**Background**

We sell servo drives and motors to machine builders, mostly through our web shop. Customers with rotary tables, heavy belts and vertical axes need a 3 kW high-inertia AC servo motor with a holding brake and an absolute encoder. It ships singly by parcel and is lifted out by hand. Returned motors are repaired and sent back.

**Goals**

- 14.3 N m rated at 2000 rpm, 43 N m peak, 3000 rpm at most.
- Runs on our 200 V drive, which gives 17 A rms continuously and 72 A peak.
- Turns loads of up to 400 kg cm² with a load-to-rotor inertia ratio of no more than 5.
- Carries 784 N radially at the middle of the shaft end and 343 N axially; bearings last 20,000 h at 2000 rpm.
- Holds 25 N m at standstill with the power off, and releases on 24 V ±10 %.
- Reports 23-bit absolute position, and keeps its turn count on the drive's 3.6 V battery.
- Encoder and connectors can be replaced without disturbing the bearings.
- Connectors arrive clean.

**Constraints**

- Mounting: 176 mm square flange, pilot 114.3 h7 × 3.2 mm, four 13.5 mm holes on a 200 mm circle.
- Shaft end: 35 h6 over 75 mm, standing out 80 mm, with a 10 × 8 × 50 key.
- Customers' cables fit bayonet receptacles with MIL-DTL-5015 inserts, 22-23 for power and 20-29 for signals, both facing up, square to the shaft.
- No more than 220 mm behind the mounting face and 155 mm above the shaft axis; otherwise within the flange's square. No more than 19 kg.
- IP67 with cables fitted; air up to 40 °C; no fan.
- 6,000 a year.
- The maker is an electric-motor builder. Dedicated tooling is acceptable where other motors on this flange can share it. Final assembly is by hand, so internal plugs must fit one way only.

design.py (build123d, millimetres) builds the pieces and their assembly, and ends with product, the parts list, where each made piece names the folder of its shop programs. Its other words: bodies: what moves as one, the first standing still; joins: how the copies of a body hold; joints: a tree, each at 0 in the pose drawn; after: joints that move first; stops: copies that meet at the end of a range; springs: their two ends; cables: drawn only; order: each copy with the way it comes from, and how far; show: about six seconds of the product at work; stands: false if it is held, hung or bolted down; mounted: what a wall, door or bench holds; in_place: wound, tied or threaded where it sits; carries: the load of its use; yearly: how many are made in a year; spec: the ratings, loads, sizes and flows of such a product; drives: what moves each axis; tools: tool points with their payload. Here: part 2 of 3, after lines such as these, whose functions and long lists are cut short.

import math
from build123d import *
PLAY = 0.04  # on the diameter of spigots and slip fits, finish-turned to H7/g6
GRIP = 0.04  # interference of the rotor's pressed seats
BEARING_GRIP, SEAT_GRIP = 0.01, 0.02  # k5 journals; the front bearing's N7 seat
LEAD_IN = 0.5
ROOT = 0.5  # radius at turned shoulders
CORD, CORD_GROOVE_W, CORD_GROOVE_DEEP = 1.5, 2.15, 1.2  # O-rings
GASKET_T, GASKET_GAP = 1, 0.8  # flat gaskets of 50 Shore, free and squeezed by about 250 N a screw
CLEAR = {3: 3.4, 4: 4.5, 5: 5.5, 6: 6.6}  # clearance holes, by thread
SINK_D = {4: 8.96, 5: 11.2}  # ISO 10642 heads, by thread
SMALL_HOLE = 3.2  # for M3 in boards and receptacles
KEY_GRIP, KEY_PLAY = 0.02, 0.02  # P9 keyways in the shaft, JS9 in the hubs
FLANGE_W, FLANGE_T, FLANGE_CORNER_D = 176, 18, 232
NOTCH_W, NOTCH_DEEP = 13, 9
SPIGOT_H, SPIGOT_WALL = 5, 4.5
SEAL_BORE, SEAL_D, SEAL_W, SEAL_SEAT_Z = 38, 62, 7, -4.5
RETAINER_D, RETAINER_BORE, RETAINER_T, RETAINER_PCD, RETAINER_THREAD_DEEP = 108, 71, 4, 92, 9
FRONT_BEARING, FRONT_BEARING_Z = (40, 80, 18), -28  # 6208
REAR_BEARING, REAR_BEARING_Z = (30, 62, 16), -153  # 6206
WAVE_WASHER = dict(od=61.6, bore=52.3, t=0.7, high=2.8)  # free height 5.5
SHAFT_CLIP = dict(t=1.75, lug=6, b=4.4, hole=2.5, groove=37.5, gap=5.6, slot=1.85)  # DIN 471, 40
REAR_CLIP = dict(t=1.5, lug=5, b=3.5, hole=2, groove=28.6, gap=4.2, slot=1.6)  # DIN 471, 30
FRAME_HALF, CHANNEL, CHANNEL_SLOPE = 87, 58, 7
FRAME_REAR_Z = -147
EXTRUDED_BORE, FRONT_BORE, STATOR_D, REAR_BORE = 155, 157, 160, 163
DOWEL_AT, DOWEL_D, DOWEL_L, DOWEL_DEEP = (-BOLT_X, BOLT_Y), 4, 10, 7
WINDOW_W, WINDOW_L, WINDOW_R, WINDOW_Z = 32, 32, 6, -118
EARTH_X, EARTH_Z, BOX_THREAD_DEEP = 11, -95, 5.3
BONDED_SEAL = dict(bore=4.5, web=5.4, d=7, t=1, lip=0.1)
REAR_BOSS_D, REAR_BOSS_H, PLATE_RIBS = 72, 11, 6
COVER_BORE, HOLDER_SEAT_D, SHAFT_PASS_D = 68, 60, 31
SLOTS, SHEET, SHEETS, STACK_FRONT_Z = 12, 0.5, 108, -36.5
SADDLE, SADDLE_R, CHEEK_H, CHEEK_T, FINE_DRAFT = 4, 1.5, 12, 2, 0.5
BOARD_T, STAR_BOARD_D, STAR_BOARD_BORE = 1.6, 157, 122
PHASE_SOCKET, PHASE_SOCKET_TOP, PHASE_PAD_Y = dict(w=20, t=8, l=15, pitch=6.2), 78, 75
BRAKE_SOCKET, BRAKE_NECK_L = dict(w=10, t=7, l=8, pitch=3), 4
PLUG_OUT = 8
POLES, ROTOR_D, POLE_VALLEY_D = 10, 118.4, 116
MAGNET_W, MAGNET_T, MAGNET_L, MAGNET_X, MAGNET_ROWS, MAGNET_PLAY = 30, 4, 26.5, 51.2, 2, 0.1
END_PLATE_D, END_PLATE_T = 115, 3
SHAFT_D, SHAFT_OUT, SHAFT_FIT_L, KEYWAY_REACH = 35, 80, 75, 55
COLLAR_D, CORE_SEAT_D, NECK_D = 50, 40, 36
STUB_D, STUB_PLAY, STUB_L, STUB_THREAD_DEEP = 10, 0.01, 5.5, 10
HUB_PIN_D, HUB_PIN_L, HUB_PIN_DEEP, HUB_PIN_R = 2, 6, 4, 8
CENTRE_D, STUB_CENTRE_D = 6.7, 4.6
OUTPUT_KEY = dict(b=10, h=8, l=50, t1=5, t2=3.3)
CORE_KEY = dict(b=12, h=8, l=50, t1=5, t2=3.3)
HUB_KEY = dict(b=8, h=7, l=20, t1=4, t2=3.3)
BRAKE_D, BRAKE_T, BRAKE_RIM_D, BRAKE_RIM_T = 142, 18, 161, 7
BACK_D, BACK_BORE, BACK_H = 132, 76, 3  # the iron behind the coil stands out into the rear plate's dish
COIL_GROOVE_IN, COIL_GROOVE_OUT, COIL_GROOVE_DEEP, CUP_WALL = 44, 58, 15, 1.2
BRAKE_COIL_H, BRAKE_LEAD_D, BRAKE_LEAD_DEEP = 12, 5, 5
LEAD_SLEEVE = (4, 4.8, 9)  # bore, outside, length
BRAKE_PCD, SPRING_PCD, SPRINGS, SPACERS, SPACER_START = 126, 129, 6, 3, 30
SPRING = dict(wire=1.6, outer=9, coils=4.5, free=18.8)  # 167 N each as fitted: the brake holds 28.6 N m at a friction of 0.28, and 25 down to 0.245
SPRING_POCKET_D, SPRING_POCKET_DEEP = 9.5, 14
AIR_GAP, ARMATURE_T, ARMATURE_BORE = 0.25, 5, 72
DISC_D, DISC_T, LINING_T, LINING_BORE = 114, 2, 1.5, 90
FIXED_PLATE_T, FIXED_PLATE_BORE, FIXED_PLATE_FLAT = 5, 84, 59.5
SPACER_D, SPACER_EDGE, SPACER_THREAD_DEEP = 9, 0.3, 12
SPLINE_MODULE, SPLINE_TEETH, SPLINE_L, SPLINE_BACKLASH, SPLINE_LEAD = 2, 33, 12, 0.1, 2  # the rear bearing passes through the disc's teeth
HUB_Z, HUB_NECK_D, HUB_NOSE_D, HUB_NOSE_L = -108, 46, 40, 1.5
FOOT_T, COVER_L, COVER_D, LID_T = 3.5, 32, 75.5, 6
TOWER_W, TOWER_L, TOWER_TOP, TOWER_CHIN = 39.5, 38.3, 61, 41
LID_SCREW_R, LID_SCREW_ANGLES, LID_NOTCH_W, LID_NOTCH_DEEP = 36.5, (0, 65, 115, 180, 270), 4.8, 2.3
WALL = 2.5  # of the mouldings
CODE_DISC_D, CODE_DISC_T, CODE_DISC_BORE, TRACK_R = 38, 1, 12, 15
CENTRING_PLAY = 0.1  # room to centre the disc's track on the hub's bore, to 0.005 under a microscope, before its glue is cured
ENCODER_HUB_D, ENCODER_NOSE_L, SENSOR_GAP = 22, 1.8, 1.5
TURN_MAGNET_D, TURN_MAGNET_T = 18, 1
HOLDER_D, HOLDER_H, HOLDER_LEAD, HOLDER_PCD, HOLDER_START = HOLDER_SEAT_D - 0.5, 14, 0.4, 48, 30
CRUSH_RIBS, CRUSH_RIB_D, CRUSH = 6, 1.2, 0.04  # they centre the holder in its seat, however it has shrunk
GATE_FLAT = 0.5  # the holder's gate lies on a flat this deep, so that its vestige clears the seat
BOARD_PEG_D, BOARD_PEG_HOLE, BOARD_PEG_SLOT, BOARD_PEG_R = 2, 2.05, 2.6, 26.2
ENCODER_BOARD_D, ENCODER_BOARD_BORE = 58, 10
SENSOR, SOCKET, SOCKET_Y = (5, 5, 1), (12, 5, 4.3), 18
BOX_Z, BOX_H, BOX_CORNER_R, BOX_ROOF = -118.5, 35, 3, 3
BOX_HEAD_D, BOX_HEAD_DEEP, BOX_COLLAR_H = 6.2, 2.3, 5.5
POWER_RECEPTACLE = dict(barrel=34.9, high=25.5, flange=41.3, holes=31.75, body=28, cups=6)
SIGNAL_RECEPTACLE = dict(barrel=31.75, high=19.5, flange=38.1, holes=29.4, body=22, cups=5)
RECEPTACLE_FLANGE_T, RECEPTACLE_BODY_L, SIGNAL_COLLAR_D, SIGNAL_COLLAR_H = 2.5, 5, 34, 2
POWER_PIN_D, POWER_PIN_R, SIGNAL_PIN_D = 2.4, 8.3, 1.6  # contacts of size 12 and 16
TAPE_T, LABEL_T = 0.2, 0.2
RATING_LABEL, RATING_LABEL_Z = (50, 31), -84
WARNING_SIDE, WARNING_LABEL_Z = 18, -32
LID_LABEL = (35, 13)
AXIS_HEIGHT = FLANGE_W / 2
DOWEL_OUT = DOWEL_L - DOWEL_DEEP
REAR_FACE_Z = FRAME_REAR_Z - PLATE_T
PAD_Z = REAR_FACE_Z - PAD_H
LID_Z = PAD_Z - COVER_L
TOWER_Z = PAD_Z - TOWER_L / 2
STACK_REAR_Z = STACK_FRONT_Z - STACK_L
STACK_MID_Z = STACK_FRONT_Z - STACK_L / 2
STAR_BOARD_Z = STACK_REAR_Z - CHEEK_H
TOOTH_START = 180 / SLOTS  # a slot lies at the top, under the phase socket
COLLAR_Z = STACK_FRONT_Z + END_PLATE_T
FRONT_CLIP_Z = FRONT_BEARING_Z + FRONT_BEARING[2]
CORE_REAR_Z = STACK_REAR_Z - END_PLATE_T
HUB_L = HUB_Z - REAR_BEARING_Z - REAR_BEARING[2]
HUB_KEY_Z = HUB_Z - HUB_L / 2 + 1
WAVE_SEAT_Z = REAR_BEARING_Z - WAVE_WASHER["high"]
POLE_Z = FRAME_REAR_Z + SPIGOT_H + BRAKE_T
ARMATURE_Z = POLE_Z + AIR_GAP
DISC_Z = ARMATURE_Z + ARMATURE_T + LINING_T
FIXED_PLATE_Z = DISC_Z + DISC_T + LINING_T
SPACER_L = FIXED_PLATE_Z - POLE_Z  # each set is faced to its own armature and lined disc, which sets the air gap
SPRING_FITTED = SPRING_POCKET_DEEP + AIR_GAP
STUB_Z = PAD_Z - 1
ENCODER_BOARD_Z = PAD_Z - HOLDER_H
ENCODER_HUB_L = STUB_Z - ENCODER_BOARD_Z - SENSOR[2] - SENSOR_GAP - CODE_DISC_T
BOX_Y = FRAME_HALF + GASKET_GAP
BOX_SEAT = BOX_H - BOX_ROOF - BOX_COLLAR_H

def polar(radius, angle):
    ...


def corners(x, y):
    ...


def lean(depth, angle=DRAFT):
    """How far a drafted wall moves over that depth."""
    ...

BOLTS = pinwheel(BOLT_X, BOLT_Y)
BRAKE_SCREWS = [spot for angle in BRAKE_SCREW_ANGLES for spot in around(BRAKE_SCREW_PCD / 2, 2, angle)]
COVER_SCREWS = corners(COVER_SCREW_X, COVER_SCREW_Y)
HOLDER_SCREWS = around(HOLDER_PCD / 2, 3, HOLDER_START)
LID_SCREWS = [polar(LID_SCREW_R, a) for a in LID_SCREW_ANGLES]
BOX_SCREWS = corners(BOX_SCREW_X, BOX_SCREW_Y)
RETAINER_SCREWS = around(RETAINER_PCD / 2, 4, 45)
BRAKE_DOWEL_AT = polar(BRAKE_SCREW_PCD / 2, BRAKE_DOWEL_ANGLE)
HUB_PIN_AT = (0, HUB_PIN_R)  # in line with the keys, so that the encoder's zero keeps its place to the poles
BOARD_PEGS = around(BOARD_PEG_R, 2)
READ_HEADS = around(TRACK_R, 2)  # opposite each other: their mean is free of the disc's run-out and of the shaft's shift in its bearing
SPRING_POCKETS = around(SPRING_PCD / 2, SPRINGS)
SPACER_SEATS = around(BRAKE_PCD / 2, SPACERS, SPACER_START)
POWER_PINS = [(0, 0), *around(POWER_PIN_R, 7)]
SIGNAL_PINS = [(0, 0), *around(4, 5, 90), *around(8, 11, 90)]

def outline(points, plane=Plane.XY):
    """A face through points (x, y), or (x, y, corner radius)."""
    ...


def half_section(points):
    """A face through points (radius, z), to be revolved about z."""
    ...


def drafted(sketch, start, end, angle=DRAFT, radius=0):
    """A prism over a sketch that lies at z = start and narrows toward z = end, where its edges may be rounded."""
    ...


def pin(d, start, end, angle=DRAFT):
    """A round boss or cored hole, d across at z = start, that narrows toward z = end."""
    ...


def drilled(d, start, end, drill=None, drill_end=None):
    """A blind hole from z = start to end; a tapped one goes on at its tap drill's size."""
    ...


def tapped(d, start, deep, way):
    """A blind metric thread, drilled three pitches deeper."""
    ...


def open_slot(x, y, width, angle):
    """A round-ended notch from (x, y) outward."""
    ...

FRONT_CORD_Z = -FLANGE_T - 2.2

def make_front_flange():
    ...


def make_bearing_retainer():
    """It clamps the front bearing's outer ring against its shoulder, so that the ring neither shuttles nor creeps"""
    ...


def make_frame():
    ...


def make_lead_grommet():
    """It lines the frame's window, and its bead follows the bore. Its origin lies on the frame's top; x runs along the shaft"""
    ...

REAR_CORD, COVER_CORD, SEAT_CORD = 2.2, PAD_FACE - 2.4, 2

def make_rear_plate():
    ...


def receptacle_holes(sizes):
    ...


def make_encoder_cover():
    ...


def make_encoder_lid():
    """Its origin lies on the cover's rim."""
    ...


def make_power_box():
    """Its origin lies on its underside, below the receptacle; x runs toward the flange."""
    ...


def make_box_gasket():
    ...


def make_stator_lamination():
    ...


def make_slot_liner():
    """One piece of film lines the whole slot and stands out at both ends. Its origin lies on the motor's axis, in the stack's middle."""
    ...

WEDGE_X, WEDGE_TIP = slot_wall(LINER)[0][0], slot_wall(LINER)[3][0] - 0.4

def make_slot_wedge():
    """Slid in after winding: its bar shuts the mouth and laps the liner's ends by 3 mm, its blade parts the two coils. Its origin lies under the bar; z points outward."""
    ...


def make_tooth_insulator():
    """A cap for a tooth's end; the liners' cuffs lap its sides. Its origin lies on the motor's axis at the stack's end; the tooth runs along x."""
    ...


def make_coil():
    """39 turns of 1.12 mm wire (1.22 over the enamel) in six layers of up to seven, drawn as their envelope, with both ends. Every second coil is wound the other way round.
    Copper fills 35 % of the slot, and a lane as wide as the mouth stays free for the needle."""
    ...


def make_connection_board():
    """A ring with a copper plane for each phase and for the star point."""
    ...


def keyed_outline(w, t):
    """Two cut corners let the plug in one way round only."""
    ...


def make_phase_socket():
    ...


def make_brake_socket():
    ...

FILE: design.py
def make_plug(w, t, l, pitch):
    with BuildPart() as plug:
        extrude(keyed_outline(w - 2 + GRIP, t - 2), 0.7 * l - 0.2, (0, 0, -1))
        chamfer(plug.faces().sort_by(Axis.Z)[0].edges(), 0.4)
        Box(t - 1, w - 0.5, PLUG_OUT, align=(Align.CENTER, Align.CENTER, Align.MIN))
    return plug.part


# ---------------------------------------------------------------- Rotor

JOURNAL_R, CORE_R, HUB_SEAT_R = (FRONT_BEARING[0] + BEARING_GRIP) / 2, CORE_SEAT_D / 2, (REAR_BEARING[0] + BEARING_GRIP) / 2
TRACK_SEAT_R, STUB_R = SEAL_BORE / 2, (STUB_D - STUB_PLAY) / 2  # the bearing passes over the seal's track without touching it
CORE_END_Z, SHOULDER_Z, JOURNAL_Z = CORE_REAR_Z - 4, SHAFT_OUT - SHAFT_FIT_L, SEAL_SEAT_Z - 0.5
SHAFT_FRONT = [(0, SHAFT_OUT), (SHAFT_D / 2 - 1, SHAFT_OUT), (SHAFT_D / 2, SHAFT_OUT - 1), (SHAFT_D / 2, SHOULDER_Z, ROOT), (TRACK_SEAT_R - 0.8, SHOULDER_Z), (TRACK_SEAT_R, SHOULDER_Z - 2.5),
               (TRACK_SEAT_R, JOURNAL_Z, ROOT), (JOURNAL_R - 0.3, JOURNAL_Z), (JOURNAL_R, JOURNAL_Z - 1), (JOURNAL_R, FRONT_BEARING_Z, ROOT),
               (COLLAR_D / 2 - LEAD_IN, FRONT_BEARING_Z), (COLLAR_D / 2, FRONT_BEARING_Z - LEAD_IN), (COLLAR_D / 2, COLLAR_Z)]
SHAFT_REAR = [(0, STUB_Z - STUB_L), (STUB_R - LEAD_IN, STUB_Z - STUB_L), (STUB_R, STUB_Z - STUB_L + LEAD_IN), (STUB_R, STUB_Z, ROOT),
              (HUB_SEAT_R - LEAD_IN, STUB_Z), (HUB_SEAT_R, STUB_Z + 1), (HUB_SEAT_R, HUB_Z, ROOT), (NECK_D / 2, HUB_Z), (NECK_D / 2, CORE_END_Z, ROOT),
              (CORE_R - LEAD_IN, CORE_END_Z), (CORE_R, CORE_END_Z + 1.5), (CORE_R, COLLAR_Z, ROOT), (COLLAR_D / 2, COLLAR_Z)]
CLIP_GROOVES = [(SHAFT_CLIP, FRONT_CLIP_Z), (REAR_CLIP, REAR_BEARING_Z - REAR_CLIP["slot"])]  # ring, and its groove's rear wall
# Key, seat radius and middle of each keyway
KEYWAYS = [(OUTPUT_KEY, SHAFT_D / 2, SHAFT_OUT - KEYWAY_REACH + OUTPUT_KEY["l"] / 2), (CORE_KEY, CORE_R, STACK_MID_Z), (HUB_KEY, HUB_SEAT_R, HUB_KEY_Z)]


def key_seat(key, radius, z):
    return Plane((0, radius - key["t1"], z), x_dir=(0, 0, 1), z_dir=(0, 1, 0))


def centre_depth(d):
    """Of a 60 degree centre hole."""
    return d / 2 / math.tan(math.radians(30))


def make_shaft():
    with BuildPart() as shaft:
        revolve(half_section([*SHAFT_FRONT, *reversed(SHAFT_REAR[:-1])]), Axis.Z)
        for clip, z in CLIP_GROOVES:
            revolve(half_section([(clip["groove"] / 2, z), (COLLAR_D, z), (COLLAR_D, z + clip["slot"]), (clip["groove"] / 2, z + clip["slot"])]), Axis.Z, mode=Mode.SUBTRACT)
        for key, radius, z in KEYWAYS:
            with BuildSketch(key_seat(key, radius, z)):
                SlotOverall(key["l"], key["b"] - KEY_GRIP)
            extrude(amount=key["h"], mode=Mode.SUBTRACT)
        for d, end, way in ((CENTRE_D, SHAFT_OUT, -1), (STUB_CENTRE_D, STUB_Z - STUB_L, 1)):
            revolve(half_section([(0, end), (d / 2, end), (0, end + way * centre_depth(d))]), Axis.Z, mode=Mode.SUBTRACT)
        add(tapped(4, STUB_Z - STUB_L, STUB_THREAD_DEEP, 1), mode=Mode.SUBTRACT)
        with Locations(HUB_PIN_AT):
            add(drilled(HUB_PIN_D, STUB_Z, STUB_Z + HUB_PIN_DEEP, HUB_PIN_D - 0.1, STUB_Z + HUB_PIN_DEEP + 1), mode=Mode.SUBTRACT)
    return shaft.part


def keyed_bore(d, key, stock=0.0):
    with BuildSketch() as bore:
        Circle(d / 2 - stock)
        Rectangle(key["b"] + KEY_PLAY, d / 2 + key["t2"], align=(Align.CENTER, Align.MIN))
    return bore.sketch


def make_rotor_lamination():
    half_pitch, half_w, back = 180 / POLES, (MAGNET_W + MAGNET_PLAY) / 2, MAGNET_X + MAGNET_T + MAGNET_PLAY
    barrier = [(MAGNET_X, half_w), (MAGNET_X + 1.2, half_w), (MAGNET_X + 1.4, half_w + 1.4, 0.4), (back - 0.7, half_w + 2.1, 0.4), (back, half_w)]  # the air pocket beside a magnet, under a bridge of 0.9
    pocket = outline([*barrier, *[(x, -y, *r) for x, y, *r in reversed(barrier)]])
    with BuildPart() as lamination:
        with BuildSketch():
            with BuildLine():  # crowned poles lessen the cogging
                for angle in range(0, 360, 360 // POLES):
                    ThreePointArc(polar(POLE_VALLEY_D / 2, angle - half_pitch), polar(ROTOR_D / 2, angle), polar(POLE_VALLEY_D / 2, angle + half_pitch))
            make_face()
            with PolarLocations(0, POLES):
                add(pocket, mode=Mode.SUBTRACT)
            add(keyed_bore(CORE_SEAT_D - GRIP, CORE_KEY), mode=Mode.SUBTRACT)
        extrude(amount=SHEET)
    return lamination.part


def make_magnet():
    with BuildPart() as magnet:
        Box(MAGNET_T, MAGNET_W, MAGNET_L, align=(Align.MIN, Align.CENTER, Align.MIN))
        chamfer(magnet.edges().filter_by(Axis.Z), 0.3)
    return magnet.part


def washer_section(bore, d, t, lead_in=0.0):
    inner = [(bore / 2 + lead_in, t), (bore / 2, t - lead_in), (bore / 2, lead_in), (bore / 2 + lead_in, 0)] if lead_in else [(bore / 2, t), (bore / 2, 0)]
    return half_section([*inner, (d / 2, 0), (d / 2, t)])


END_PLATE_BORE = [((CORE_SEAT_D - GRIP) / 2 + LEAD_IN, END_PLATE_T), ((CORE_SEAT_D - GRIP) / 2, END_PLATE_T - LEAD_IN), ((CORE_SEAT_D - GRIP) / 2, 0)]


def make_rotor_end_plate():
    """The rear one is pressed on until it meets the stack, whatever its length, and bonded to it; the magnets end short of both."""
    with BuildPart() as plate:
        revolve(half_section([*END_PLATE_BORE, (END_PLATE_D / 2, 0), (END_PLATE_D / 2, END_PLATE_T)]), Axis.Z)
    return plate.part


# ---------------------------------------------------------------- Brake

def spline_outline(tip, root, thicker):
    """Involute teeth of 20 degrees between two radii; thicker is added to a tooth on the pitch circle."""
    pitch = SPLINE_MODULE * SPLINE_TEETH / 2
    base = pitch * math.cos(math.radians(20))

    def half_angle(radius):
        pressure = math.acos(min(base / radius, 1))
        return math.degrees((math.pi * SPLINE_MODULE / 2 + thicker) / (2 * pitch) + math.tan(math.radians(20)) - math.radians(20) - math.tan(pressure) + pressure)

    foot = max(base, root)
    with BuildSketch() as teeth:
        with BuildLine():
            for k in range(SPLINE_TEETH):
                middle, step = k * 360 / SPLINE_TEETH, 360 / SPLINE_TEETH
                for way in (-1, 1):
                    ThreePointArc(*[polar(r, middle + way * half_angle(r)) for r in (foot, (foot + tip) / 2, tip)])
                    if root < foot:
                        Line(polar(foot, middle + way * half_angle(foot)), polar(root, middle + way * (half_angle(foot) + 0.5)))
                start = half_angle(foot) + 0.5 * (root < foot)
                ThreePointArc(polar(tip, middle - half_angle(tip)), polar(tip, middle), polar(tip, middle + half_angle(tip)))
                ThreePointArc(polar(root, middle + start), polar(root, middle + step / 2), polar(root, middle + step - start))
        make_face()
    return teeth.sketch


SPLINE_R, HUB_BORE = SPLINE_MODULE * SPLINE_TEETH / 2, REAR_BEARING[0] + PLAY
HUB_OUTSIDE = [(HUB_BORE / 2 - 2, -HUB_L), (HUB_NOSE_D / 2, -HUB_L), (HUB_NOSE_D / 2, HUB_NOSE_L - HUB_L, ROOT), (HUB_NECK_D / 2, HUB_NOSE_L - HUB_L), (HUB_NECK_D / 2, -SPLINE_L, ROOT),
               (SPLINE_R + SPLINE_MODULE - SPLINE_LEAD, -SPLINE_L), (SPLINE_R + SPLINE_MODULE, SPLINE_LEAD - SPLINE_L), (SPLINE_R + SPLINE_MODULE, 0)]


def make_brake_hub():
    """Its origin lies on the shaft's shoulder."""
    with BuildPart() as hub:
        revolve(half_section([(0, -HUB_L), *HUB_OUTSIDE[1:], (0, 0)]), Axis.Z)
        extrude(spline_outline(SPLINE_R + SPLINE_MODULE + 0.1, SPLINE_R - 1.25 * SPLINE_MODULE, -SPLINE_BACKLASH), HUB_L, (0, 0, -1), mode=Mode.INTERSECT)
        extrude(keyed_bore(HUB_BORE, HUB_KEY), HUB_L, (0, 0, -1), mode=Mode.SUBTRACT)
        revolve(half_section([(0, 0), (HUB_BORE / 2 + LEAD_IN, 0), (HUB_BORE / 2, -LEAD_IN), (0, -LEAD_IN)]), Axis.Z, mode=Mode.SUBTRACT)
    return hub.part


def make_brake_disc():
    with BuildPart() as disc:
        with BuildSketch():
            Circle(DISC_D / 2)
            add(spline_outline(SPLINE_R + 1.2 * SPLINE_MODULE, SPLINE_R - 0.7 * SPLINE_MODULE, SPLINE_BACKLASH), mode=Mode.SUBTRACT)
        extrude(amount=DISC_T)
    return disc.part


def make_brake_lining():
    with BuildPart() as lining:
        revolve(washer_section(LINING_BORE, DISC_D, LINING_T), Axis.Z)
    return lining.part


# The magnet body's origin lies on its pole face
BRAKE_OUTSIDE = [(REAR_BOSS_D / 2 - 4, 0), (BRAKE_D / 2 - LEAD_IN, 0), (BRAKE_D / 2, -LEAD_IN), (BRAKE_D / 2, BRAKE_RIM_T - BRAKE_T, 1.5), (BRAKE_RIM_D / 2 - LEAD_IN, BRAKE_RIM_T - BRAKE_T),
                 (BRAKE_RIM_D / 2, BRAKE_RIM_T - BRAKE_T - LEAD_IN), (BRAKE_RIM_D / 2, -BRAKE_T)]
BACK_FACE = -BRAKE_T - BACK_H
BRAKE_BACK = [(BACK_D / 2, -BRAKE_T, ROOT), (BACK_D / 2, BACK_FACE + LEAD_IN), (BACK_D / 2 - LEAD_IN, BACK_FACE)]
BRAKE_BORE = [(BACK_BORE / 2 + LEAD_IN, BACK_FACE), (BACK_BORE / 2, BACK_FACE + LEAD_IN), (BACK_BORE / 2, -BRAKE_T, ROOT),
              (REAR_BOSS_D / 2 + 0.7, -BRAKE_T), (REAR_BOSS_D / 2, 0.7 - BRAKE_T), (REAR_BOSS_D / 2, 0)]


def brake_lead_way(start):
    return Solid.make_cylinder(BRAKE_LEAD_D / 2, BRAKE_D / 2, Plane((0, start, -BRAKE_LEAD_DEEP), z_dir=(0, 1, 0)))


def make_brake_body():
    with BuildPart() as body:
        revolve(half_section([*BRAKE_OUTSIDE[1:], *BRAKE_BACK, *BRAKE_BORE]), Axis.Z)
        with BuildSketch():
            Circle(COIL_GROOVE_OUT)
            Circle(COIL_GROOVE_IN, mode=Mode.SUBTRACT)
        extrude(amount=-COIL_GROOVE_DEEP, mode=Mode.SUBTRACT)
        with Locations(*SPRING_POCKETS):
            Hole(SPRING_POCKET_D / 2, SPRING_POCKET_DEEP)
        with Locations(*SPACER_SEATS):
            add(tapped(5, 0, SPACER_THREAD_DEEP, -1), mode=Mode.SUBTRACT)
        with Locations(*BRAKE_SCREWS):
            Hole(4 / 2)
        with Locations(BRAKE_DOWEL_AT):
            Hole(DOWEL_D / 2)
        add(brake_lead_way(COIL_GROOVE_OUT - 2), mode=Mode.SUBTRACT)
    return body.part


CUP_IN, CUP_OUT = COIL_GROOVE_IN + 0.15, COIL_GROOVE_OUT - 0.15
CUP_RIM = -0.8  # the gates lie on the inner rim, and their vestiges stay under the pole face
CUP_FLOOR, CUP_R = CUP_WALL - COIL_GROOVE_DEEP, CUP_WALL / 2
CUP_LEAN = lean(COIL_GROOVE_DEEP, FINE_DRAFT)
CUP_ROOM = [(CUP_IN + CUP_WALL, CUP_RIM), (CUP_IN + CUP_WALL + CUP_LEAN, CUP_FLOOR, CUP_R), (CUP_OUT - CUP_WALL - CUP_LEAN, CUP_FLOOR, CUP_R), (CUP_OUT - CUP_WALL, CUP_RIM)]
CUP_NOTCH = [(-BRAKE_LEAD_D / 2 - 0.4, CUP_RIM), (-BRAKE_LEAD_D / 2, -BRAKE_LEAD_DEEP - 2), (BRAKE_LEAD_D / 2, -BRAKE_LEAD_DEEP - 2), (BRAKE_LEAD_D / 2 + 0.4, CUP_RIM)]


def brake_cup_room():
    """What the core forms: the coil's channel and the notch for its leads."""
    with BuildPart() as room:
        revolve(half_section(CUP_ROOM), Axis.Z)
        extrude(outline(CUP_NOTCH, Plane.XZ.offset(3 - CUP_OUT)), 5, (0, 1, 0))
    return room.part


def make_brake_cup():
    """The coil's insulation; it shares the magnet body's origin."""
    with BuildPart() as cup:
        revolve(half_section([(CUP_IN, CUP_RIM), (CUP_OUT, CUP_RIM), (CUP_OUT - CUP_LEAN, -COIL_GROOVE_DEEP, CUP_R + CUP_WALL), (CUP_IN + CUP_LEAN, -COIL_GROOVE_DEEP, CUP_R + CUP_WALL)]), Axis.Z)
        add(brake_cup_room(), mode=Mode.SUBTRACT)
    return cup.part


def make_brake_coil():
    """528 turns of 0.45 mm self-bonding wire in 24 layers: 18.3 ohms, 1.31 A at 24 V."""
    with BuildPart() as coil:
        revolve(washer_section(2 * CUP_ROOM[1][0] + 0.2, 2 * CUP_ROOM[2][0] - 0.2, BRAKE_COIL_H), Axis.Z)
        fillet(coil.edges().filter_by(GeomType.CIRCLE), CUP_R)
    return coil.part


def make_lead_sleeve():
    with BuildPart() as sleeve:
        revolve(washer_section(*LEAD_SLEEVE), Axis.Z)
    return sleeve.part


def make_brake_potting():
    with BuildPart() as potting:
        revolve(washer_section(2 * CUP_ROOM[0][0] + 0.04, 2 * CUP_ROOM[3][0] - 0.04, CUP_RIM - CUP_FLOOR - BRAKE_COIL_H), Axis.Z)
    return potting.part


def make_armature():
    with BuildPart() as armature:
        with BuildSketch() as plate:
            Circle(BRAKE_D / 2)
            Circle(ARMATURE_BORE / 2, mode=Mode.SUBTRACT)
            with PolarLocations(0, SPACERS, SPACER_START):  # the forks that slide on the spacers
                add(open_slot(BRAKE_PCD / 2, 0, SPACER_D + 0.2, 0), mode=Mode.SUBTRACT)
            fillet(plate.vertices().filter_by(lambda v: math.hypot(v.X, v.Y) > BRAKE_D / 2 - 0.1 and abs(v.Y) > 1), 2.5)
        extrude(amount=ARMATURE_T)
    return armature.part


def fixed_plate_outline():
    """One flat clears the phase socket; with three, the plate fits whichever way it is put on."""
    with BuildSketch() as plate:
        Circle(BRAKE_D / 2)
        RegularPolygon(FIXED_PLATE_FLAT, SPACERS, major_radius=False, rotation=SPACER_START, mode=Mode.INTERSECT)
        fillet(plate.vertices(), 10)
    return plate.sketch


def make_fixed_plate():
    with BuildPart() as plate:
        extrude(fixed_plate_outline(), FIXED_PLATE_T)
        Hole(FIXED_PLATE_BORE / 2)
        with Locations(*[(x, y, FIXED_PLATE_T) for x, y in SPACER_SEATS]):
            CounterSinkHole(CLEAR[5] / 2, SINK_D[5] / 2, counter_sink_angle=90)
    return plate.part


def make_brake_spacer():
    with BuildPart() as spacer:
        revolve(washer_section(CLEAR[5], SPACER_D, SPACER_L), Axis.Z)
        chamfer(spacer.edges().filter_by(GeomType.CIRCLE).group_by(SortBy.RADIUS)[-1], SPACER_EDGE)
    return spacer.part


def make_brake_spring():
    with BuildPart() as spring:
        revolve(washer_section(SPRING["outer"] - 2 * SPRING["wire"], SPRING["outer"], SPRING_FITTED), Axis.Z)
    return spring.part


# ---------------------------------------------------------------- Encoder
# These pieces have z toward the lid.

ENCODER_NOSE_R, HUB_PIN_HOLE, HUB_PIN_HOLE_DEEP = (CODE_DISC_BORE - CENTRING_PLAY) / 2, HUB_PIN_D + 0.1, HUB_PIN_L - HUB_PIN_DEEP + 1
ENCODER_HUB_OUTSIDE = [(0, ENCODER_HUB_L + ENCODER_NOSE_L), (ENCODER_NOSE_R - 0.3, ENCODER_HUB_L + ENCODER_NOSE_L), (ENCODER_NOSE_R, ENCODER_HUB_L + ENCODER_NOSE_L - 0.3),
                       (ENCODER_NOSE_R, ENCODER_HUB_L), (ENCODER_HUB_D / 2, ENCODER_HUB_L), (ENCODER_HUB_D / 2, 0)]
ENCODER_HUB_BORE = [(STUB_D / 2 + LEAD_IN, 0), (STUB_D / 2, LEAD_IN), (STUB_D / 2, STUB_L + 0.5), (CLEAR[4] / 2, STUB_L + 0.5)]


def make_encoder_hub():
    with BuildPart() as hub:
        revolve(half_section([(CLEAR[4] / 2, ENCODER_HUB_L + ENCODER_NOSE_L), *ENCODER_HUB_OUTSIDE[1:], *ENCODER_HUB_BORE]), Axis.Z)
        with Locations(HUB_PIN_AT):
            add(drilled(HUB_PIN_HOLE, 0, HUB_PIN_HOLE_DEEP), mode=Mode.SUBTRACT)
    return hub.part


def make_code_disc():
    with BuildPart() as disc:
        revolve(washer_section(CODE_DISC_BORE, CODE_DISC_D, CODE_DISC_T), Axis.Z)
    return disc.part


def make_turn_magnet():
    with BuildPart() as magnet:
        revolve(washer_section(CODE_DISC_BORE, TURN_MAGNET_D, TURN_MAGNET_T), Axis.Z)
    return magnet.part


def make_encoder_holder():
    """A ring that shades the code disc, carries the board on three posts and locates it by two pegs."""
    outer, taper = HOLDER_D / 2, lean(HOLDER_H)
    skin = [(outer - HOLDER_LEAD, 0), (outer, HOLDER_LEAD), (outer - taper, HOLDER_H)]
    with BuildPart() as holder:
        revolve(half_section([*skin, (outer - WALL + taper, HOLDER_H), (outer - WALL, 0)]), Axis.Z)
        extrude(outline([*[(r - GATE_FLAT, z) for r, z in skin], (outer + 1, HOLDER_H), (outer + 1, 0)], Plane.XZ), outer, both=True, mode=Mode.SUBTRACT)
        with PolarLocations((HOLDER_SEAT_D - CRUSH_RIB_D) / 2 + CRUSH, CRUSH_RIBS, HOLDER_START):
            add(pin(CRUSH_RIB_D, HOLDER_LEAD, SPIGOT_H, FINE_DRAFT))
        with Locations(*HOLDER_SCREWS):
            add(pin(7.6, 0, HOLDER_H))
        with Locations(*BOARD_PEGS):
            add(pin(4.2, 0, HOLDER_H))
            add(pin(BOARD_PEG_D, HOLDER_H, HOLDER_H + BOARD_T + 0.8, FINE_DRAFT))
        web = outline(corners(2, 1.8))
        with PolarLocations(outer - WALL - 0.4, 3, HOLDER_START):
            add(drafted(web, 0, HOLDER_H))
        with Locations(*HOLDER_SCREWS):
            add(pin(CLEAR[3] + 0.2, 0, HOLDER_H, 0.5), mode=Mode.SUBTRACT)
    return holder.part


def make_encoder_board():
    with BuildPart() as board:
        with BuildSketch():
            Circle(ENCODER_BOARD_D / 2)
            Circle(ENCODER_BOARD_BORE / 2, mode=Mode.SUBTRACT)
            with Locations(*HOLDER_SCREWS):
                Circle(SMALL_HOLE / 2, mode=Mode.SUBTRACT)
            with Locations(BOARD_PEGS[0]):
                Circle(BOARD_PEG_HOLE / 2, mode=Mode.SUBTRACT)
            with Locations(BOARD_PEGS[1]):
                SlotOverall(BOARD_PEG_SLOT, BOARD_PEG_HOLE, mode=Mode.SUBTRACT)
        extrude(amount=BOARD_T)
    return board.part


def make_optical_sensor():
    with BuildPart() as sensor:
        Box(*SENSOR, align=(Align.CENTER, Align.CENTER, Align.MAX))
    return sensor.part


def make_encoder_socket():
    w, l, h = SOCKET
    with BuildPart() as socket:
        Box(w, l, h, align=(Align.CENTER, Align.CENTER, Align.MIN))
        with Locations((0, 1, h / 2)):
            Box(w - 1.6, l, h - 1.6, mode=Mode.SUBTRACT)
    return socket.part


def make_encoder_plug():
    w, l, h = SOCKET
    with BuildPart() as plug:
        with Locations((0, 1, h / 2)):
            Box(w - 1.6 + GRIP, l, h - 1.6)
        with Locations((0, l / 2 + 1.5, h / 2)):
            Box(w, 2, h - 0.6)
    return plug.part


# ---------------------------------------------------------------- Receptacles, tapes and labels

def receptacle_flange(sizes):
    with BuildSketch() as flange:
        RectangleRounded(sizes["flange"], sizes["flange"], (sizes["flange"] - sizes["holes"]) / 2)
        with Locations(*receptacle_holes(sizes)):
            Circle(SMALL_HOLE / 2, mode=Mode.SUBTRACT)
    return flange.sketch


def receptacle(sizes, pin_d, pins):
    """Its origin lies on the flange's face at the barrel's foot."""
    barrel, high, back = sizes["barrel"] / 2, sizes["high"], -RECEPTACLE_FLANGE_T - RECEPTACLE_BODY_L
    with BuildPart() as shell:
        extrude(receptacle_flange(sizes), RECEPTACLE_FLANGE_T, (0, 0, -1))
        revolve(half_section([(0, back), (sizes["body"] / 2, back), (sizes["body"] / 2, -1), (barrel, -1), (barrel, high - 9), (barrel - 1, high - 8), (barrel - 1, high - 0.5), (barrel - 1.5, high),
                              (barrel - 3, high), (barrel - 3, high - 14), (0, high - 14)]), Axis.Z)
        with Locations((barrel - 3.4, 0, high - 8)):
            Box(2, 2, 12)
        with BuildSketch(Plane.XY.offset(back - sizes["cups"])):
            with Locations(*pins):
                Circle(pin_d / 2)
        extrude(amount=high - 4 - back + sizes["cups"])
    return shell.part


def make_power_receptacle():
    return receptacle(POWER_RECEPTACLE, POWER_PIN_D, POWER_PINS)


def make_signal_receptacle():
    with BuildPart() as shell:
        add(receptacle(SIGNAL_RECEPTACLE, SIGNAL_PIN_D, SIGNAL_PINS))
        revolve(half_section([(0, 0), (SIGNAL_COLLAR_D / 2, 0), (SIGNAL_COLLAR_D / 2, SIGNAL_COLLAR_H, 0.6), (0, SIGNAL_COLLAR_H)]), Axis.Z)
    return shell.part


def receptacle_gasket(sizes, bore):
    with BuildPart() as gasket:
        extrude(receptacle_flange(sizes), GASKET_T)
        Hole(bore / 2)
    return gasket.part


def make_power_gasket():
    return receptacle_gasket(POWER_RECEPTACLE, POWER_RECEPTACLE["barrel"] + 0.2)


def make_signal_gasket():
    return receptacle_gasket(SIGNAL_RECEPTACLE, SIGNAL_RECEPTACLE["body"] + 0.4)


def tape(sizes, skirt, tails):
    """Kraft tape over a receptacle's mouth; z = 0 on the mouth. A tail is (from, to degrees, drop, reach)."""
    rim, barrel = sizes["barrel"] / 2 - 1, sizes["barrel"] / 2
    with BuildPart() as cap:
        revolve(half_section([(0, 0), (rim, 0), (barrel, -8), (barrel, -skirt), (barrel + TAPE_T, -skirt), (barrel + TAPE_T, -8), (rim + TAPE_T, TAPE_T, 0.6), (0, TAPE_T)]), Axis.Z)
        for start, end, drop, reach in tails:
            knee = barrel + (reach - barrel) * 0.4
            tail = half_section([(rim + 0.1, -0.6), (knee, 1 - drop), (reach, -drop), (reach, TAPE_T - drop), (knee + TAPE_T, 1 + TAPE_T - drop), (rim + TAPE_T, -0.2)])
            revolve(Rot(0, 0, start) * tail, Axis.Z, end - start)
    return cap.part


def make_power_tape():
    return tape(POWER_RECEPTACLE, 12.5, [(185, 258, 15.8, 25), (-42, 15, 15.8, 28), (110, 165, 12, 25)])


def make_signal_tape():
    return tape(SIGNAL_RECEPTACLE, 14.5, [(241, 266, 19, 25), (-68, 10, 16, 24.5), (115, 190, 11, 18)])


def label(width, height):
    with BuildPart() as film:
        with BuildSketch():
            RectangleRounded(width, height, 1)
        extrude(amount=LABEL_T)
    return film.part


def make_rating_label():
    return label(*RATING_LABEL)


def make_lid_label():
    return label(*LID_LABEL)


def make_warning_label():
    with BuildPart() as film:
        with BuildSketch() as triangle:
            RegularPolygon(WARNING_SIDE / math.sqrt(3), 3, rotation=90)
            fillet(triangle.vertices(), 1.5)
        extrude(amount=LABEL_T)
    return film.part

def make_encoder_label():
    """It lies round the cover's cup, below the near rib, and shares the cover's origin."""
    start, end = -9, -25
    inner = [(COVER_D / 2 - lean(z), z) for z in (start, end)]
    with BuildPart() as film:
        revolve(Rot(0, 0, 194) * half_section([*inner, *[(r + LABEL_T, z) for r, z in reversed(inner)]]), Axis.Z, 22)
    return film.part


# ---------------------------------------------------------------- Standard parts

SOCKET_HEADS = {3: (5.5, 2.5), 4: (7, 3), 6: (10, 5)}  # ISO 4762: head diameter, key
PAN_HEADS = {2.2: (4.2, 1.8), 2.9: (5.5, 2.4), 3: (5.6, 2.4), 4: (8, 3.1)}  # head diameter, height


def socket_recess(key, top, deep):
    with BuildSketch(Plane.XY.offset(top - deep)) as hexagon:
        RegularPolygon(key / 2, 6, major_radius=False)
    return Solid.extrude(hexagon.sketch.face(), (0, 0, deep))


def make_cap_screw(d, length):
    head, key = SOCKET_HEADS[d]
    with BuildPart() as screw:
        revolve(half_section([(0, -length), (0.4 * d, -length), (d / 2, 0.1 * d - length), (d / 2, 0), (head / 2, 0), (head / 2, 0.9 * d), (head / 2 - 0.1 * d, d), (0, d)]), Axis.Z)
        add(socket_recess(key, d, 0.55 * d), mode=Mode.SUBTRACT)
    return screw.part


def make_countersunk_screw(d, length):
    head, key = SINK_D[d], {4: 2.5, 5: 3}[d]
    with BuildPart() as screw:
        revolve(half_section([(0, -length), (0.4 * d, -length), (d / 2, 0.1 * d - length), (d / 2, (d - head) / 2), (head / 2, 0), (0, 0)]), Axis.Z)
        add(socket_recess(key, 0, 0.44 * d), mode=Mode.SUBTRACT)
    return screw.part


def make_pan_screw(d, length, pointed=False):
    head, high = PAN_HEADS[d]
    tip = [(0.1 * d, -length), (d / 2, 0.8 * d - length)] if pointed else [(0.39 * d, -length), (d / 2, 0.12 * d - length)]
    with BuildPart() as screw:
        revolve(half_section([(0, -length), *tip, (d / 2, 0), (head / 2, 0), (head / 2, high, 0.55 * high), (0, high)]), Axis.Z)
        with BuildSketch(Plane.XY.offset(high)):
            Rectangle(0.55 * head, 0.13 * head)
            Rectangle(0.13 * head, 0.55 * head)
        extrude(amount=-0.6 * high, mode=Mode.SUBTRACT)
    return screw.part


PLAIN_WASHER, LOCK_WASHER, EARTH_WASHER = (6.4, 12, 1.6), (6.1, 9.9, 1.6), (4.1, 7, 1.2)  # ISO 7089 M6; DIN 7980 M6 and M4


def make_plain_washer():
    with BuildPart() as washer:
        revolve(washer_section(*PLAIN_WASHER), Axis.Z)
    return washer.part


def make_lock_washer(bore, d, t):
    with BuildPart() as washer:
        revolve(washer_section(bore, d, t), Axis.Z)
        with Locations(Location((d / 2, 0, t / 2), (30, 0, 0))):
            Box(d / 2, 0.3, 4 * t, mode=Mode.SUBTRACT)
    return washer.part


def make_seal_ring(bore, web, d, t, lip):
    with BuildPart() as ring:
        revolve(washer_section(web, d, t), Axis.Z)
    return ring.part


def make_seal_lip(bore, web, d, t, lip):
    """The bonded seal's rubber, as it is before the screw squeezes it."""
    inner, outer = bore / 2, web / 2 - 0.01
    crest = [inner + k * (outer - inner) for k in (0.25, 0.5)]
    under = [(inner, 0.3 * t), *[(r, -lip) for r in crest], (outer, 0)]
    with BuildPart() as rubber:
        revolve(half_section([*under, *[(r, t - z) for r, z in reversed(under)]]), Axis.Z)
    return rubber.part


def make_dowel(d, length):
    with BuildPart() as dowel:
        Cylinder(d / 2, length, align=(Align.CENTER, Align.CENTER, Align.MIN))
        chamfer(dowel.edges().filter_by(GeomType.CIRCLE), 0.1 * d)
    return dowel.part


def make_key(key, jacking_hole=0):
    with BuildPart() as bar:
        with BuildSketch():
            SlotOverall(key["l"], key["b"])
        extrude(amount=key["h"])
        chamfer(bar.edges().filter_by(Plane.XY), 0.4)
        if jacking_hole:
            Hole(jacking_hole / 2)
    return bar.part


def make_o_ring(bore):
    """The ring that seals in this bore."""
    with BuildPart() as ring:
        Torus((bore - CORD) / 2, CORD / 2)
    return ring.part


def ball_track(bore, outside, width, play=0.0):
    return Pos(0, 0, width / 2) * Solid.make_torus((bore + outside) / 4, 0.15 * (outside - bore) + play)


def make_bearing_inner(bore, outside, width):
    land, edge = bore / 2 + 0.16 * (outside - bore), 1
    with BuildPart() as ring:
        revolve(half_section([(bore / 2, 0, edge), (land, 0), (land, width), (bore / 2, width, edge)]), Axis.Z)
        add(ball_track(bore, outside, width, 0.02), mode=Mode.SUBTRACT)
    return ring.part


def make_bearing_outer(bore, outside, width):
    """With its balls and seals, as their envelope."""
    land, rim, edge, sunk = bore / 2 + 0.16 * (outside - bore) + 0.05, outside / 2 - 0.14 * (outside - bore), 1, 0.6
    with BuildPart() as ring:
        revolve(half_section([(land, sunk), (rim, sunk), (rim, 0), (outside / 2, 0, edge), (outside / 2, width, edge), (rim, width), (rim, width - sunk), (land, width - sunk)]), Axis.Z)
        add(ball_track(bore, outside, width))
    return ring.part


def make_oil_seal():
    """Its closed back lies on z = 0, toward the bearing; the sprung lip faces the oil or water outside."""
    r, h, w = SEAL_BORE / 2, (SEAL_D - SEAL_BORE) / 2, SEAL_W
    case = [(0.93, 0), (1, 0.1), (1, 0.9), (0.93, 1), (0.76, 1), (0.72, 0.95), (0.72, 0.28)]
    lips = [(0.3, 0.28), (0.25, 0.42), (0.3, 0.56), (0.41, 0.62), (0.41, 0.72), (0.36, 0.88), (0.3, 0.95), (0.23, 0.95), (0, 0.72), (0.205, 0.28), (0.21, 0.18), (0, 0.1), (0, 0.04), (0.22, 0)]
    with BuildPart() as seal:
        revolve(half_section([*[(r + a * h, b * w) for a, b in case], *[(r + a * w, b * w) for a, b in lips]]), Axis.Z)
    return seal.part


def make_wave_washer():
    wave = (WAVE_WASHER["high"] - WAVE_WASHER["t"]) / 2
    rims = [Edge.make_spline([(*polar(d / 2, a), wave + wave * math.cos(math.radians(3 * a))) for a in range(0, 360, 10)], periodic=True) for d in (WAVE_WASHER["bore"], WAVE_WASHER["od"])]
    with BuildPart() as washer:
        extrude(Face.make_surface_from_curves(*rims), WAVE_WASHER["t"], (0, 0, 1))
    return washer.part


def make_shaft_circlip(t, lug, b, hole, groove, gap, slot):
    inner, across = groove / 2, gap / 2 + hole
    with BuildPart() as ring:
        with BuildSketch() as flat:
            with Locations((0, 0.2 * b)):
                Circle(inner + 0.8 * b)
            with Locations((-across, -0.6 * inner), (across, -0.6 * inner)):
                Rectangle(2 * hole, inner + lug, align=(Align.CENTER, Align.MAX))
            Circle(inner + lug, mode=Mode.INTERSECT)
            Circle(inner, mode=Mode.SUBTRACT)
            Rectangle(gap, inner + 2 * lug, align=(Align.CENTER, Align.MAX), mode=Mode.SUBTRACT)
            fillet(flat.vertices(), 0.15 * b)
            down = math.sqrt((inner + lug - hole) ** 2 - across**2)
            with Locations((-across, -down), (across, -down)):
                Circle(hole / 2, mode=Mode.SUBTRACT)
        extrude(amount=t)
    return ring.part


TERMINAL_T, TERMINAL_BARREL, TERMINAL_L = 0.8, 4, 11.8


def make_earth_terminal():
    with BuildPart() as terminal:
        with BuildSketch():
            Circle(8.5 / 2)
            Rectangle(7.6, 0.85 * TERMINAL_BARREL, align=(Align.MIN, Align.CENTER))
            Circle(4.3 / 2, mode=Mode.SUBTRACT)
        extrude(amount=TERMINAL_T)
        with BuildSketch(Plane.YZ.offset(TERMINAL_L)):
            with Locations((0, TERMINAL_BARREL / 2)):
                Circle(TERMINAL_BARREL / 2)
                Circle(TERMINAL_BARREL / 2 - TERMINAL_T, mode=Mode.SUBTRACT)
        extrude(amount=-4.8)
    return terminal.part


# ---------------------------------------------------------------- Assembly

MOTOR = Location(Plane((0, 0, AXIS_HEIGHT), x_dir=(0, 1, 0), z_dir=(1, 0, 0)))


def at(z, x=0, y=0):
    """A place in the motor's frame, facing the shaft's end."""
    return MOTOR * Pos(x, y, z)


def rearward(z, x=0, y=0):
    """A place in the motor's frame, facing the encoder."""
    return at(z, x, y) * Rot(0, 180, 0)


def upright(z, y, x=0):
    """A place in the motor's frame, facing up, with its x along the shaft."""
    return Pos(z, x, AXIS_HEIGHT + y)


def on_panel(z, y=0):
    """A place on the frame's near side."""
    return Pos(z, -FRAME_HALF, AXIS_HEIGHT + y) * Rot(90, 0, 0)


POWER_FLANGE_Y = BOX_Y + BOX_SEAT - GASKET_GAP
SIGNAL_FLANGE_Y = TOWER_TOP + GASKET_GAP + RECEPTACLE_FLANGE_T
SOCKET_Z = ENCODER_BOARD_Z - BOARD_T
PHASE_SOCKET_Z = STAR_BOARD_Z - BOARD_T - PHASE_SOCKET["t"] / 2
BRAKE_SOCKET_Z, BRAKE_SOCKET_TOP = POLE_Z - BRAKE_LEAD_DEEP, BRAKE_D / 2 + BRAKE_SOCKET["l"]

if __name__ == "__main__":
    stator_lamination, rotor_lamination, insulator, coil, magnet = make_stator_lamination(), make_rotor_lamination(), make_tooth_insulator(), make_coil(), make_magnet()
    end_plate, lining, spacer, spring, dowel = make_rotor_end_plate(), make_brake_lining(), make_brake_spacer(), make_brake_spring(), make_dowel(DOWEL_D, DOWEL_L)
    liner, wedge, sensor, retainer_screw = make_slot_liner(), make_slot_wedge(), make_optical_sensor(), make_countersunk_screw(4, 12)
    frame_screw, brake_screw, cover_screw = make_cap_screw(6, 25), make_cap_screw(4, 20), make_cap_screw(4, 10)
    plate_screw, holder_screw, box_screw = make_countersunk_screw(5, 25), make_pan_screw(3, 20), make_cap_screw(3, 38)
    receptacle_screw, lid_screw = make_pan_screw(2.9, 9.5, True), make_pan_screw(2.2, 9.5, True)
    plain_washer, lock_washer, cover_ring = make_plain_washer(), make_lock_washer(*LOCK_WASHER), make_o_ring(COVER_BORE)
    seal_ring, seal_lip = make_seal_ring(**BONDED_SEAL), make_seal_lip(**BONDED_SEAL)
    slots, poles = [Rot(0, 0, k * 360 / SLOTS) for k in range(SLOTS)], [Rot(0, 0, k * 360 / POLES) for k in range(POLES)]
    teeth = [slot * Rot(0, 0, TOOTH_START) for slot in slots]
    sheets = [at(STACK_REAR_Z + k * SHEET) for k in range(SHEETS)]
    assembly = Compound(children=[
        at(0) * make_frame(),  # Frame-1
        at(0) * make_front_flange(),  # Front flange-1
        at(FRAME_REAR_Z) * make_rear_plate(),  # Rear plate-1
        *[at(z, *DOWEL_AT) * dowel for z in (-FLANGE_T - DOWEL_DEEP, FRAME_REAR_Z - DOWEL_OUT)],  # Dowel
        at(POLE_Z - BRAKE_T - DOWEL_OUT, *BRAKE_DOWEL_AT) * dowel,  # Dowel-3
        at(FRONT_CORD_Z) * make_o_ring(FRONT_BORE),  # Front O-ring-1
        at(FRAME_REAR_Z + REAR_CORD) * make_o_ring(REAR_BORE),  # Rear O-ring-1
        *[at(PLAIN_WASHER[2] - NOTCH_DEEP, x, y) * frame_screw for x, y in BOLTS],  # Frame screw
        *[rearward(REAR_FACE_Z - PLAIN_WASHER[2] - LOCK_WASHER[2], x, y) * frame_screw for x, y in BOLTS],  # Frame screw
        *[rearward(REAR_FACE_Z - PLAIN_WASHER[2], x, y) * lock_washer for x, y in BOLTS],  # Lock washer
        *[at(-NOTCH_DEEP, x, y) * plain_washer for x, y in BOLTS],  # Plain washer
        *[rearward(REAR_FACE_Z, x, y) * plain_washer for x, y in BOLTS],  # Plain washer
        *[place * stator_lamination for place in sheets],  # Stator lamination
        *[at(STACK_FRONT_Z) * tooth * insulator for tooth in teeth],  # Tooth insulator
        *[at(STACK_REAR_Z) * tooth * Rot(180, 0, 0) * insulator for tooth in teeth],  # Tooth insulator
        *[at(STACK_MID_Z) * tooth * coil for tooth in teeth],  # Coil
        *[at(STACK_MID_Z) * slot * liner for slot in slots],  # Slot liner
        *[at(STACK_MID_Z) * slot * Pos(WEDGE_X, 0, 0) * Rot(0, 90, 0) * wedge for slot in slots],  # Slot wedge
        rearward(STAR_BOARD_Z) * make_connection_board(),  # Connection board-1
        upright(PHASE_SOCKET_Z, PHASE_SOCKET_TOP) * make_phase_socket(),  # Phase socket-1
        upright(PHASE_SOCKET_Z, PHASE_SOCKET_TOP) * make_plug(**PHASE_SOCKET),  # Phase plug-1
        at(0) * make_shaft(),  # Shaft-1
        MOTOR * key_seat(*KEYWAYS[0]).location * make_key(OUTPUT_KEY, 3),  # Output key-1
        MOTOR * key_seat(*KEYWAYS[1]).location * make_key(CORE_KEY),  # Core key-1
        MOTOR * key_seat(*KEYWAYS[2]).location * make_key(HUB_KEY),  # Hub key-1
        *[place * rotor_lamination for place in sheets],  # Rotor lamination
        *[at(STACK_MID_Z + (row - MAGNET_ROWS / 2) * MAGNET_L) * pole * Pos(MAGNET_X + MAGNET_PLAY / 2, 0, 0) * magnet for row in range(MAGNET_ROWS) for pole in poles],  # Magnet
        *[at(z) * end_plate for z in (STACK_FRONT_Z, CORE_REAR_Z)],  # Rotor end plate
        at(FRONT_BEARING_Z) * make_bearing_inner(*FRONT_BEARING),  # Front bearing inner-1
        at(FRONT_BEARING_Z) * make_bearing_outer(*FRONT_BEARING),  # Front bearing outer-1
        rearward(FRONT_BEARING_Z) * make_bearing_retainer(),  # Bearing retainer-1
        *[rearward(FRONT_BEARING_Z - RETAINER_T, x, y) * retainer_screw for x, y in RETAINER_SCREWS],  # Retainer screw
        at(FRONT_CLIP_Z) * make_shaft_circlip(**SHAFT_CLIP),  # Shaft circlip-1
        at(SEAL_SEAT_Z) * make_oil_seal(),  # Oil seal-1
        at(REAR_BEARING_Z) * make_bearing_inner(*REAR_BEARING),  # Rear bearing inner-1
        at(REAR_BEARING_Z) * make_bearing_outer(*REAR_BEARING),  # Rear bearing outer-1
        at(REAR_BEARING_Z - REAR_CLIP["t"]) * make_shaft_circlip(**REAR_CLIP),  # Rear circlip-1
        at(FRAME_REAR_Z + SEAT_CORD) * make_o_ring(REAR_BEARING[1] + 2 * CORD),  # Seat O-ring-1
        at(WAVE_SEAT_Z) * make_wave_washer(),  # Wave washer-1
        at(HUB_Z) * make_brake_hub(),  # Brake hub-1
        at(DISC_Z) * make_brake_disc(),  # Brake disc-1
        *[at(z) * lining for z in (DISC_Z - LINING_T, DISC_Z + DISC_T)],  # Brake lining
        at(POLE_Z) * make_brake_body(),  # Brake body-1
        at(POLE_Z) * make_brake_cup(),  # Brake cup-1
        at(POLE_Z + CUP_FLOOR) * make_brake_coil(),  # Brake coil-1
        upright(BRAKE_SOCKET_Z, COIL_GROOVE_OUT) * make_lead_sleeve(),  # Lead sleeve-1
        upright(BRAKE_SOCKET_Z, BRAKE_SOCKET_TOP) * make_brake_socket(),  # Brake socket-1
        upright(BRAKE_SOCKET_Z, BRAKE_SOCKET_TOP) * make_plug(**BRAKE_SOCKET),  # Brake plug-1
        at(POLE_Z + CUP_FLOOR + BRAKE_COIL_H) * make_brake_potting(),  # Brake potting-1
        *[at(POLE_Z - SPRING_POCKET_DEEP, x, y) * spring for x, y in SPRING_POCKETS],  # Brake spring
        at(ARMATURE_Z) * make_armature(),  # Armature-1
        *[at(POLE_Z, x, y) * spacer for x, y in SPACER_SEATS],  # Brake spacer
        at(FIXED_PLATE_Z) * make_fixed_plate(),  # Fixed plate-1
        *[at(FIXED_PLATE_Z + FIXED_PLATE_T, x, y) * plate_screw for x, y in SPACER_SEATS],  # Fixed plate screw
        *[rearward(REAR_FACE_Z, x, y) * seal_ring for x, y in BRAKE_SCREWS],  # Bonded seal ring
        *[rearward(REAR_FACE_Z, x, y) * seal_lip for x, y in BRAKE_SCREWS],  # Bonded seal lip
        *[rearward(REAR_FACE_Z - BONDED_SEAL["t"], x, y) * brake_screw for x, y in BRAKE_SCREWS],  # Brake screw
        at(STUB_Z + HUB_PIN_DEEP - HUB_PIN_L, *HUB_PIN_AT) * make_dowel(HUB_PIN_D, HUB_PIN_L),  # Hub pin-1
        rearward(STUB_Z) * make_encoder_hub(),  # Encoder hub-1
        rearward(STUB_Z - ENCODER_HUB_L) * make_code_disc(),  # Code disc-1
        rearward(STUB_Z - ENCODER_HUB_L - CODE_DISC_T) * make_turn_magnet(),  # Turn magnet-1
        rearward(STUB_Z - ENCODER_HUB_L - ENCODER_NOSE_L) * make_cap_screw(4, 12),  # Hub screw-1
        rearward(PAD_Z) * make_encoder_holder(),  # Encoder holder-1
        rearward(ENCODER_BOARD_Z) * make_encoder_board(),  # Encoder board-1
        *[rearward(ENCODER_BOARD_Z, x, y) * sensor for x, y in READ_HEADS],  # Optical sensor
        rearward(SOCKET_Z, 0, SOCKET_Y) * make_encoder_socket(),  # Encoder socket-1
        rearward(SOCKET_Z, 0, SOCKET_Y) * make_encoder_plug(),  # Encoder plug-1
        *[rearward(SOCKET_Z, x, y) * holder_screw for x, y in HOLDER_SCREWS],  # Holder screw
        at(PAD_Z) * make_encoder_cover(),  # Encoder cover-1
        at(LID_Z) * make_encoder_lid(),  # Encoder lid-1
        *[at(z) * cover_ring for z in (FRAME_REAR_Z + COVER_CORD, LID_Z + CORD_GROOVE_W / 2)],  # Cover O-ring
        *[rearward(PAD_Z - FOOT_T, x, y) * cover_screw for x, y in COVER_SCREWS],  # Cover screw
        *[rearward(LID_Z - LID_T + LID_NOTCH_DEEP, x, y) * lid_screw for x, y in LID_SCREWS],  # Lid screw
        upright(TOWER_Z, TOWER_TOP) * make_signal_gasket(),  # Signal gasket-1
        upright(TOWER_Z, SIGNAL_FLANGE_Y) * make_signal_receptacle(),  # Signal receptacle-1
        *[upright(TOWER_Z + z, SIGNAL_FLANGE_Y, x) * receptacle_screw for z, x in receptacle_holes(SIGNAL_RECEPTACLE)],  # Receptacle screw
        upright(WINDOW_Z, FRAME_HALF) * make_lead_grommet(),  # Lead grommet-1
        upright(BOX_Z, FRAME_HALF) * make_box_gasket(),  # Box gasket-1
        upright(BOX_Z, BOX_Y) * make_power_box(),  # Power box-1
        *[upright(BOX_Z + z, BOX_Y + BOX_H - BOX_HEAD_DEEP, x) * box_screw for z, x in BOX_SCREWS],  # Box screw
        upright(BOX_Z, POWER_FLANGE_Y) * make_power_gasket(),  # Power gasket-1
        upright(BOX_Z, POWER_FLANGE_Y) * make_power_receptacle(),  # Power receptacle-1
        *[upright(BOX_Z + z, POWER_FLANGE_Y - RECEPTACLE_FLANGE_T, x) * Rot(180, 0, 0) * receptacle_screw for z, x in receptacle_holes(POWER_RECEPTACLE)],  # Receptacle screw
        upright(EARTH_Z, FRAME_HALF, EARTH_X) * Rot(0, 0, -90) * make_earth_terminal(),  # Earth terminal-1
        upright(EARTH_Z, FRAME_HALF + TERMINAL_T, EARTH_X) * make_lock_washer(*EARTH_WASHER),  # Earth washer-1
        upright(EARTH_Z, FRAME_HALF + TERMINAL_T + EARTH_WASHER[2], EARTH_X) * make_pan_screw(4, 8),  # Earth screw-1
        upright(BOX_Z, POWER_FLANGE_Y + POWER_RECEPTACLE["high"]) * make_power_tape(),  # Power tape-1
        upright(TOWER_Z, SIGNAL_FLANGE_Y + SIGNAL_RECEPTACLE["high"]) * make_signal_tape(),  # Signal tape-1
        on_panel(RATING_LABEL_Z) * make_rating_label(),  # Rating label-1
        on_panel(WARNING_LABEL_Z, -3) * make_warning_label(),  # Warning label-1
        rearward(LID_Z - LID_T) * make_lid_label(),  # Lid label-1
        at(PAD_Z) * make_encoder_label(),  # Encoder label-1
    ])

# ---------------------------------------------------------------- Product

GLOSS, MATT = "#0c0d0d paint", "#262626 plastic"


def made(folder, material, finish):
    return {"folder": folder, "material": material, "finish": finish}


def bought(name, material, finish, grams, **more):
    return {"bought": name, "material": material, "finish": finish, "grams": grams, **more}


def copies(name, count, first=1):
    return [f"{name}-{k}" for k in range(first, first + count)]


def each(names, way, travel):
    """Steps that put these copies in from one way, one after the other."""
    return [{"put": [name], "from": way, "travel": travel} for name in names]


def together(names, way, travel):
    return {"put": names, "from": way, "travel": travel}


def lead(d, colour, *route):
    """A lead through (x, y, z, direction), the place in the motor's frame and the direction in the product's."""
    return {"d": d, "finish": f"{colour} plastic", "through": [["housing", [z, x, AXIS_HEIGHT + y], list(way)] for x, y, z, way in route]}


def looped(d, colour, start, contact, *loop):
    """A lead that runs round inside the power box and up into a contact of the receptacle."""
    end = (POWER_PINS[contact][1], POWER_CUP_Y, BOX_Z + POWER_PINS[contact][0], UP)
    spots = [Vector(start[:3]), *[Vector(across, FRAME_HALF + high, BOX_Z + along) for along, across, high in loop], Vector(end[:3])]
    ways = [(after - before).normalized() for before, after in zip(spots, spots[2:])]
    return lead(d, colour, start, *[(*spot, (way.Z, way.X, way.Y)) for spot, way in zip(spots[1:], ways)], end)


# Each lead's contact, and its loop as (along, across, height) from the middle of the box's seat: 90 to 110 long, with bends of three diameters
PHASE_LOOPS = [(6, (-10, -10.5, 16.5), (-19.5, 7, 19), (-8.5, 18, 10), (-1, 4.5, -0.5)),
               (3, (11, -10.5, 16.5), (0, -20.5, 18.5), (-9.5, -17.5, 7), (-5, -2, -0.5)),
               (4, (20, 2, 17), (18, -16, 18), (5, -19, 8), (-3, -5, 1))]
EARTH_LOOP = (2, (-2.5, -14, 15), (-17.5, -9, 17), (-19, 2.5, 7.5), (-4, 6, 1.5))
BRAKE_LOOPS = [(7, (-12, 7, 16), (-2, 20, 20), (15, 19, 12), (17, 1, 3)), (0, (-7, 7, 13), (6, 16, 19), (24, 10, 17), (18, -4, 3))]
POWER_LEAD_D, BRAKE_WIRE_D = 2.6, 1.5  # 2.5 and 0.5 mm2 in ETFE
FRONT, REAR, UP, DOWN, NEAR = [1, 0, 0], [-1, 0, 0], [0, 0, 1], [0, 0, -1], [0, -1, 0]
ON_AXIS = [0, 0, AXIS_HEIGHT]
STATOR_SHEETS, ROTOR_SHEETS = copies("Stator lamination", SHEETS), copies("Rotor lamination", SHEETS)
COILS, MAGNETS, INSULATORS = copies("Coil", SLOTS), copies("Magnet", POLES * MAGNET_ROWS), copies("Tooth insulator", 2 * SLOTS)
LINERS, WEDGES, SENSORS = copies("Slot liner", SLOTS), copies("Slot wedge", SLOTS), copies("Optical sensor", len(READ_HEADS))
POWER_CUP_Y = POWER_FLANGE_Y - RECEPTACLE_FLANGE_T - RECEPTACLE_BODY_L - POWER_RECEPTACLE["cups"]
SIGNAL_CUP_Y = SIGNAL_FLANGE_Y - RECEPTACLE_FLANGE_T - RECEPTACLE_BODY_L - SIGNAL_RECEPTACLE["cups"]

product = {
    "name": "3 kW AC servo motor with holding brake, 176 mm flange",
    "yearly": 6000,
    "pieces": {
        "Frame": made("frame", "aluminium 6063-T6", GLOSS),
        "Front flange": made("front_flange", "aluminium A380", GLOSS),
        "Rear plate": made("rear_plate", "aluminium A380", GLOSS),
        "Stator lamination": made("stator_lamination", "electrical steel M400-50A", "grey steel"),
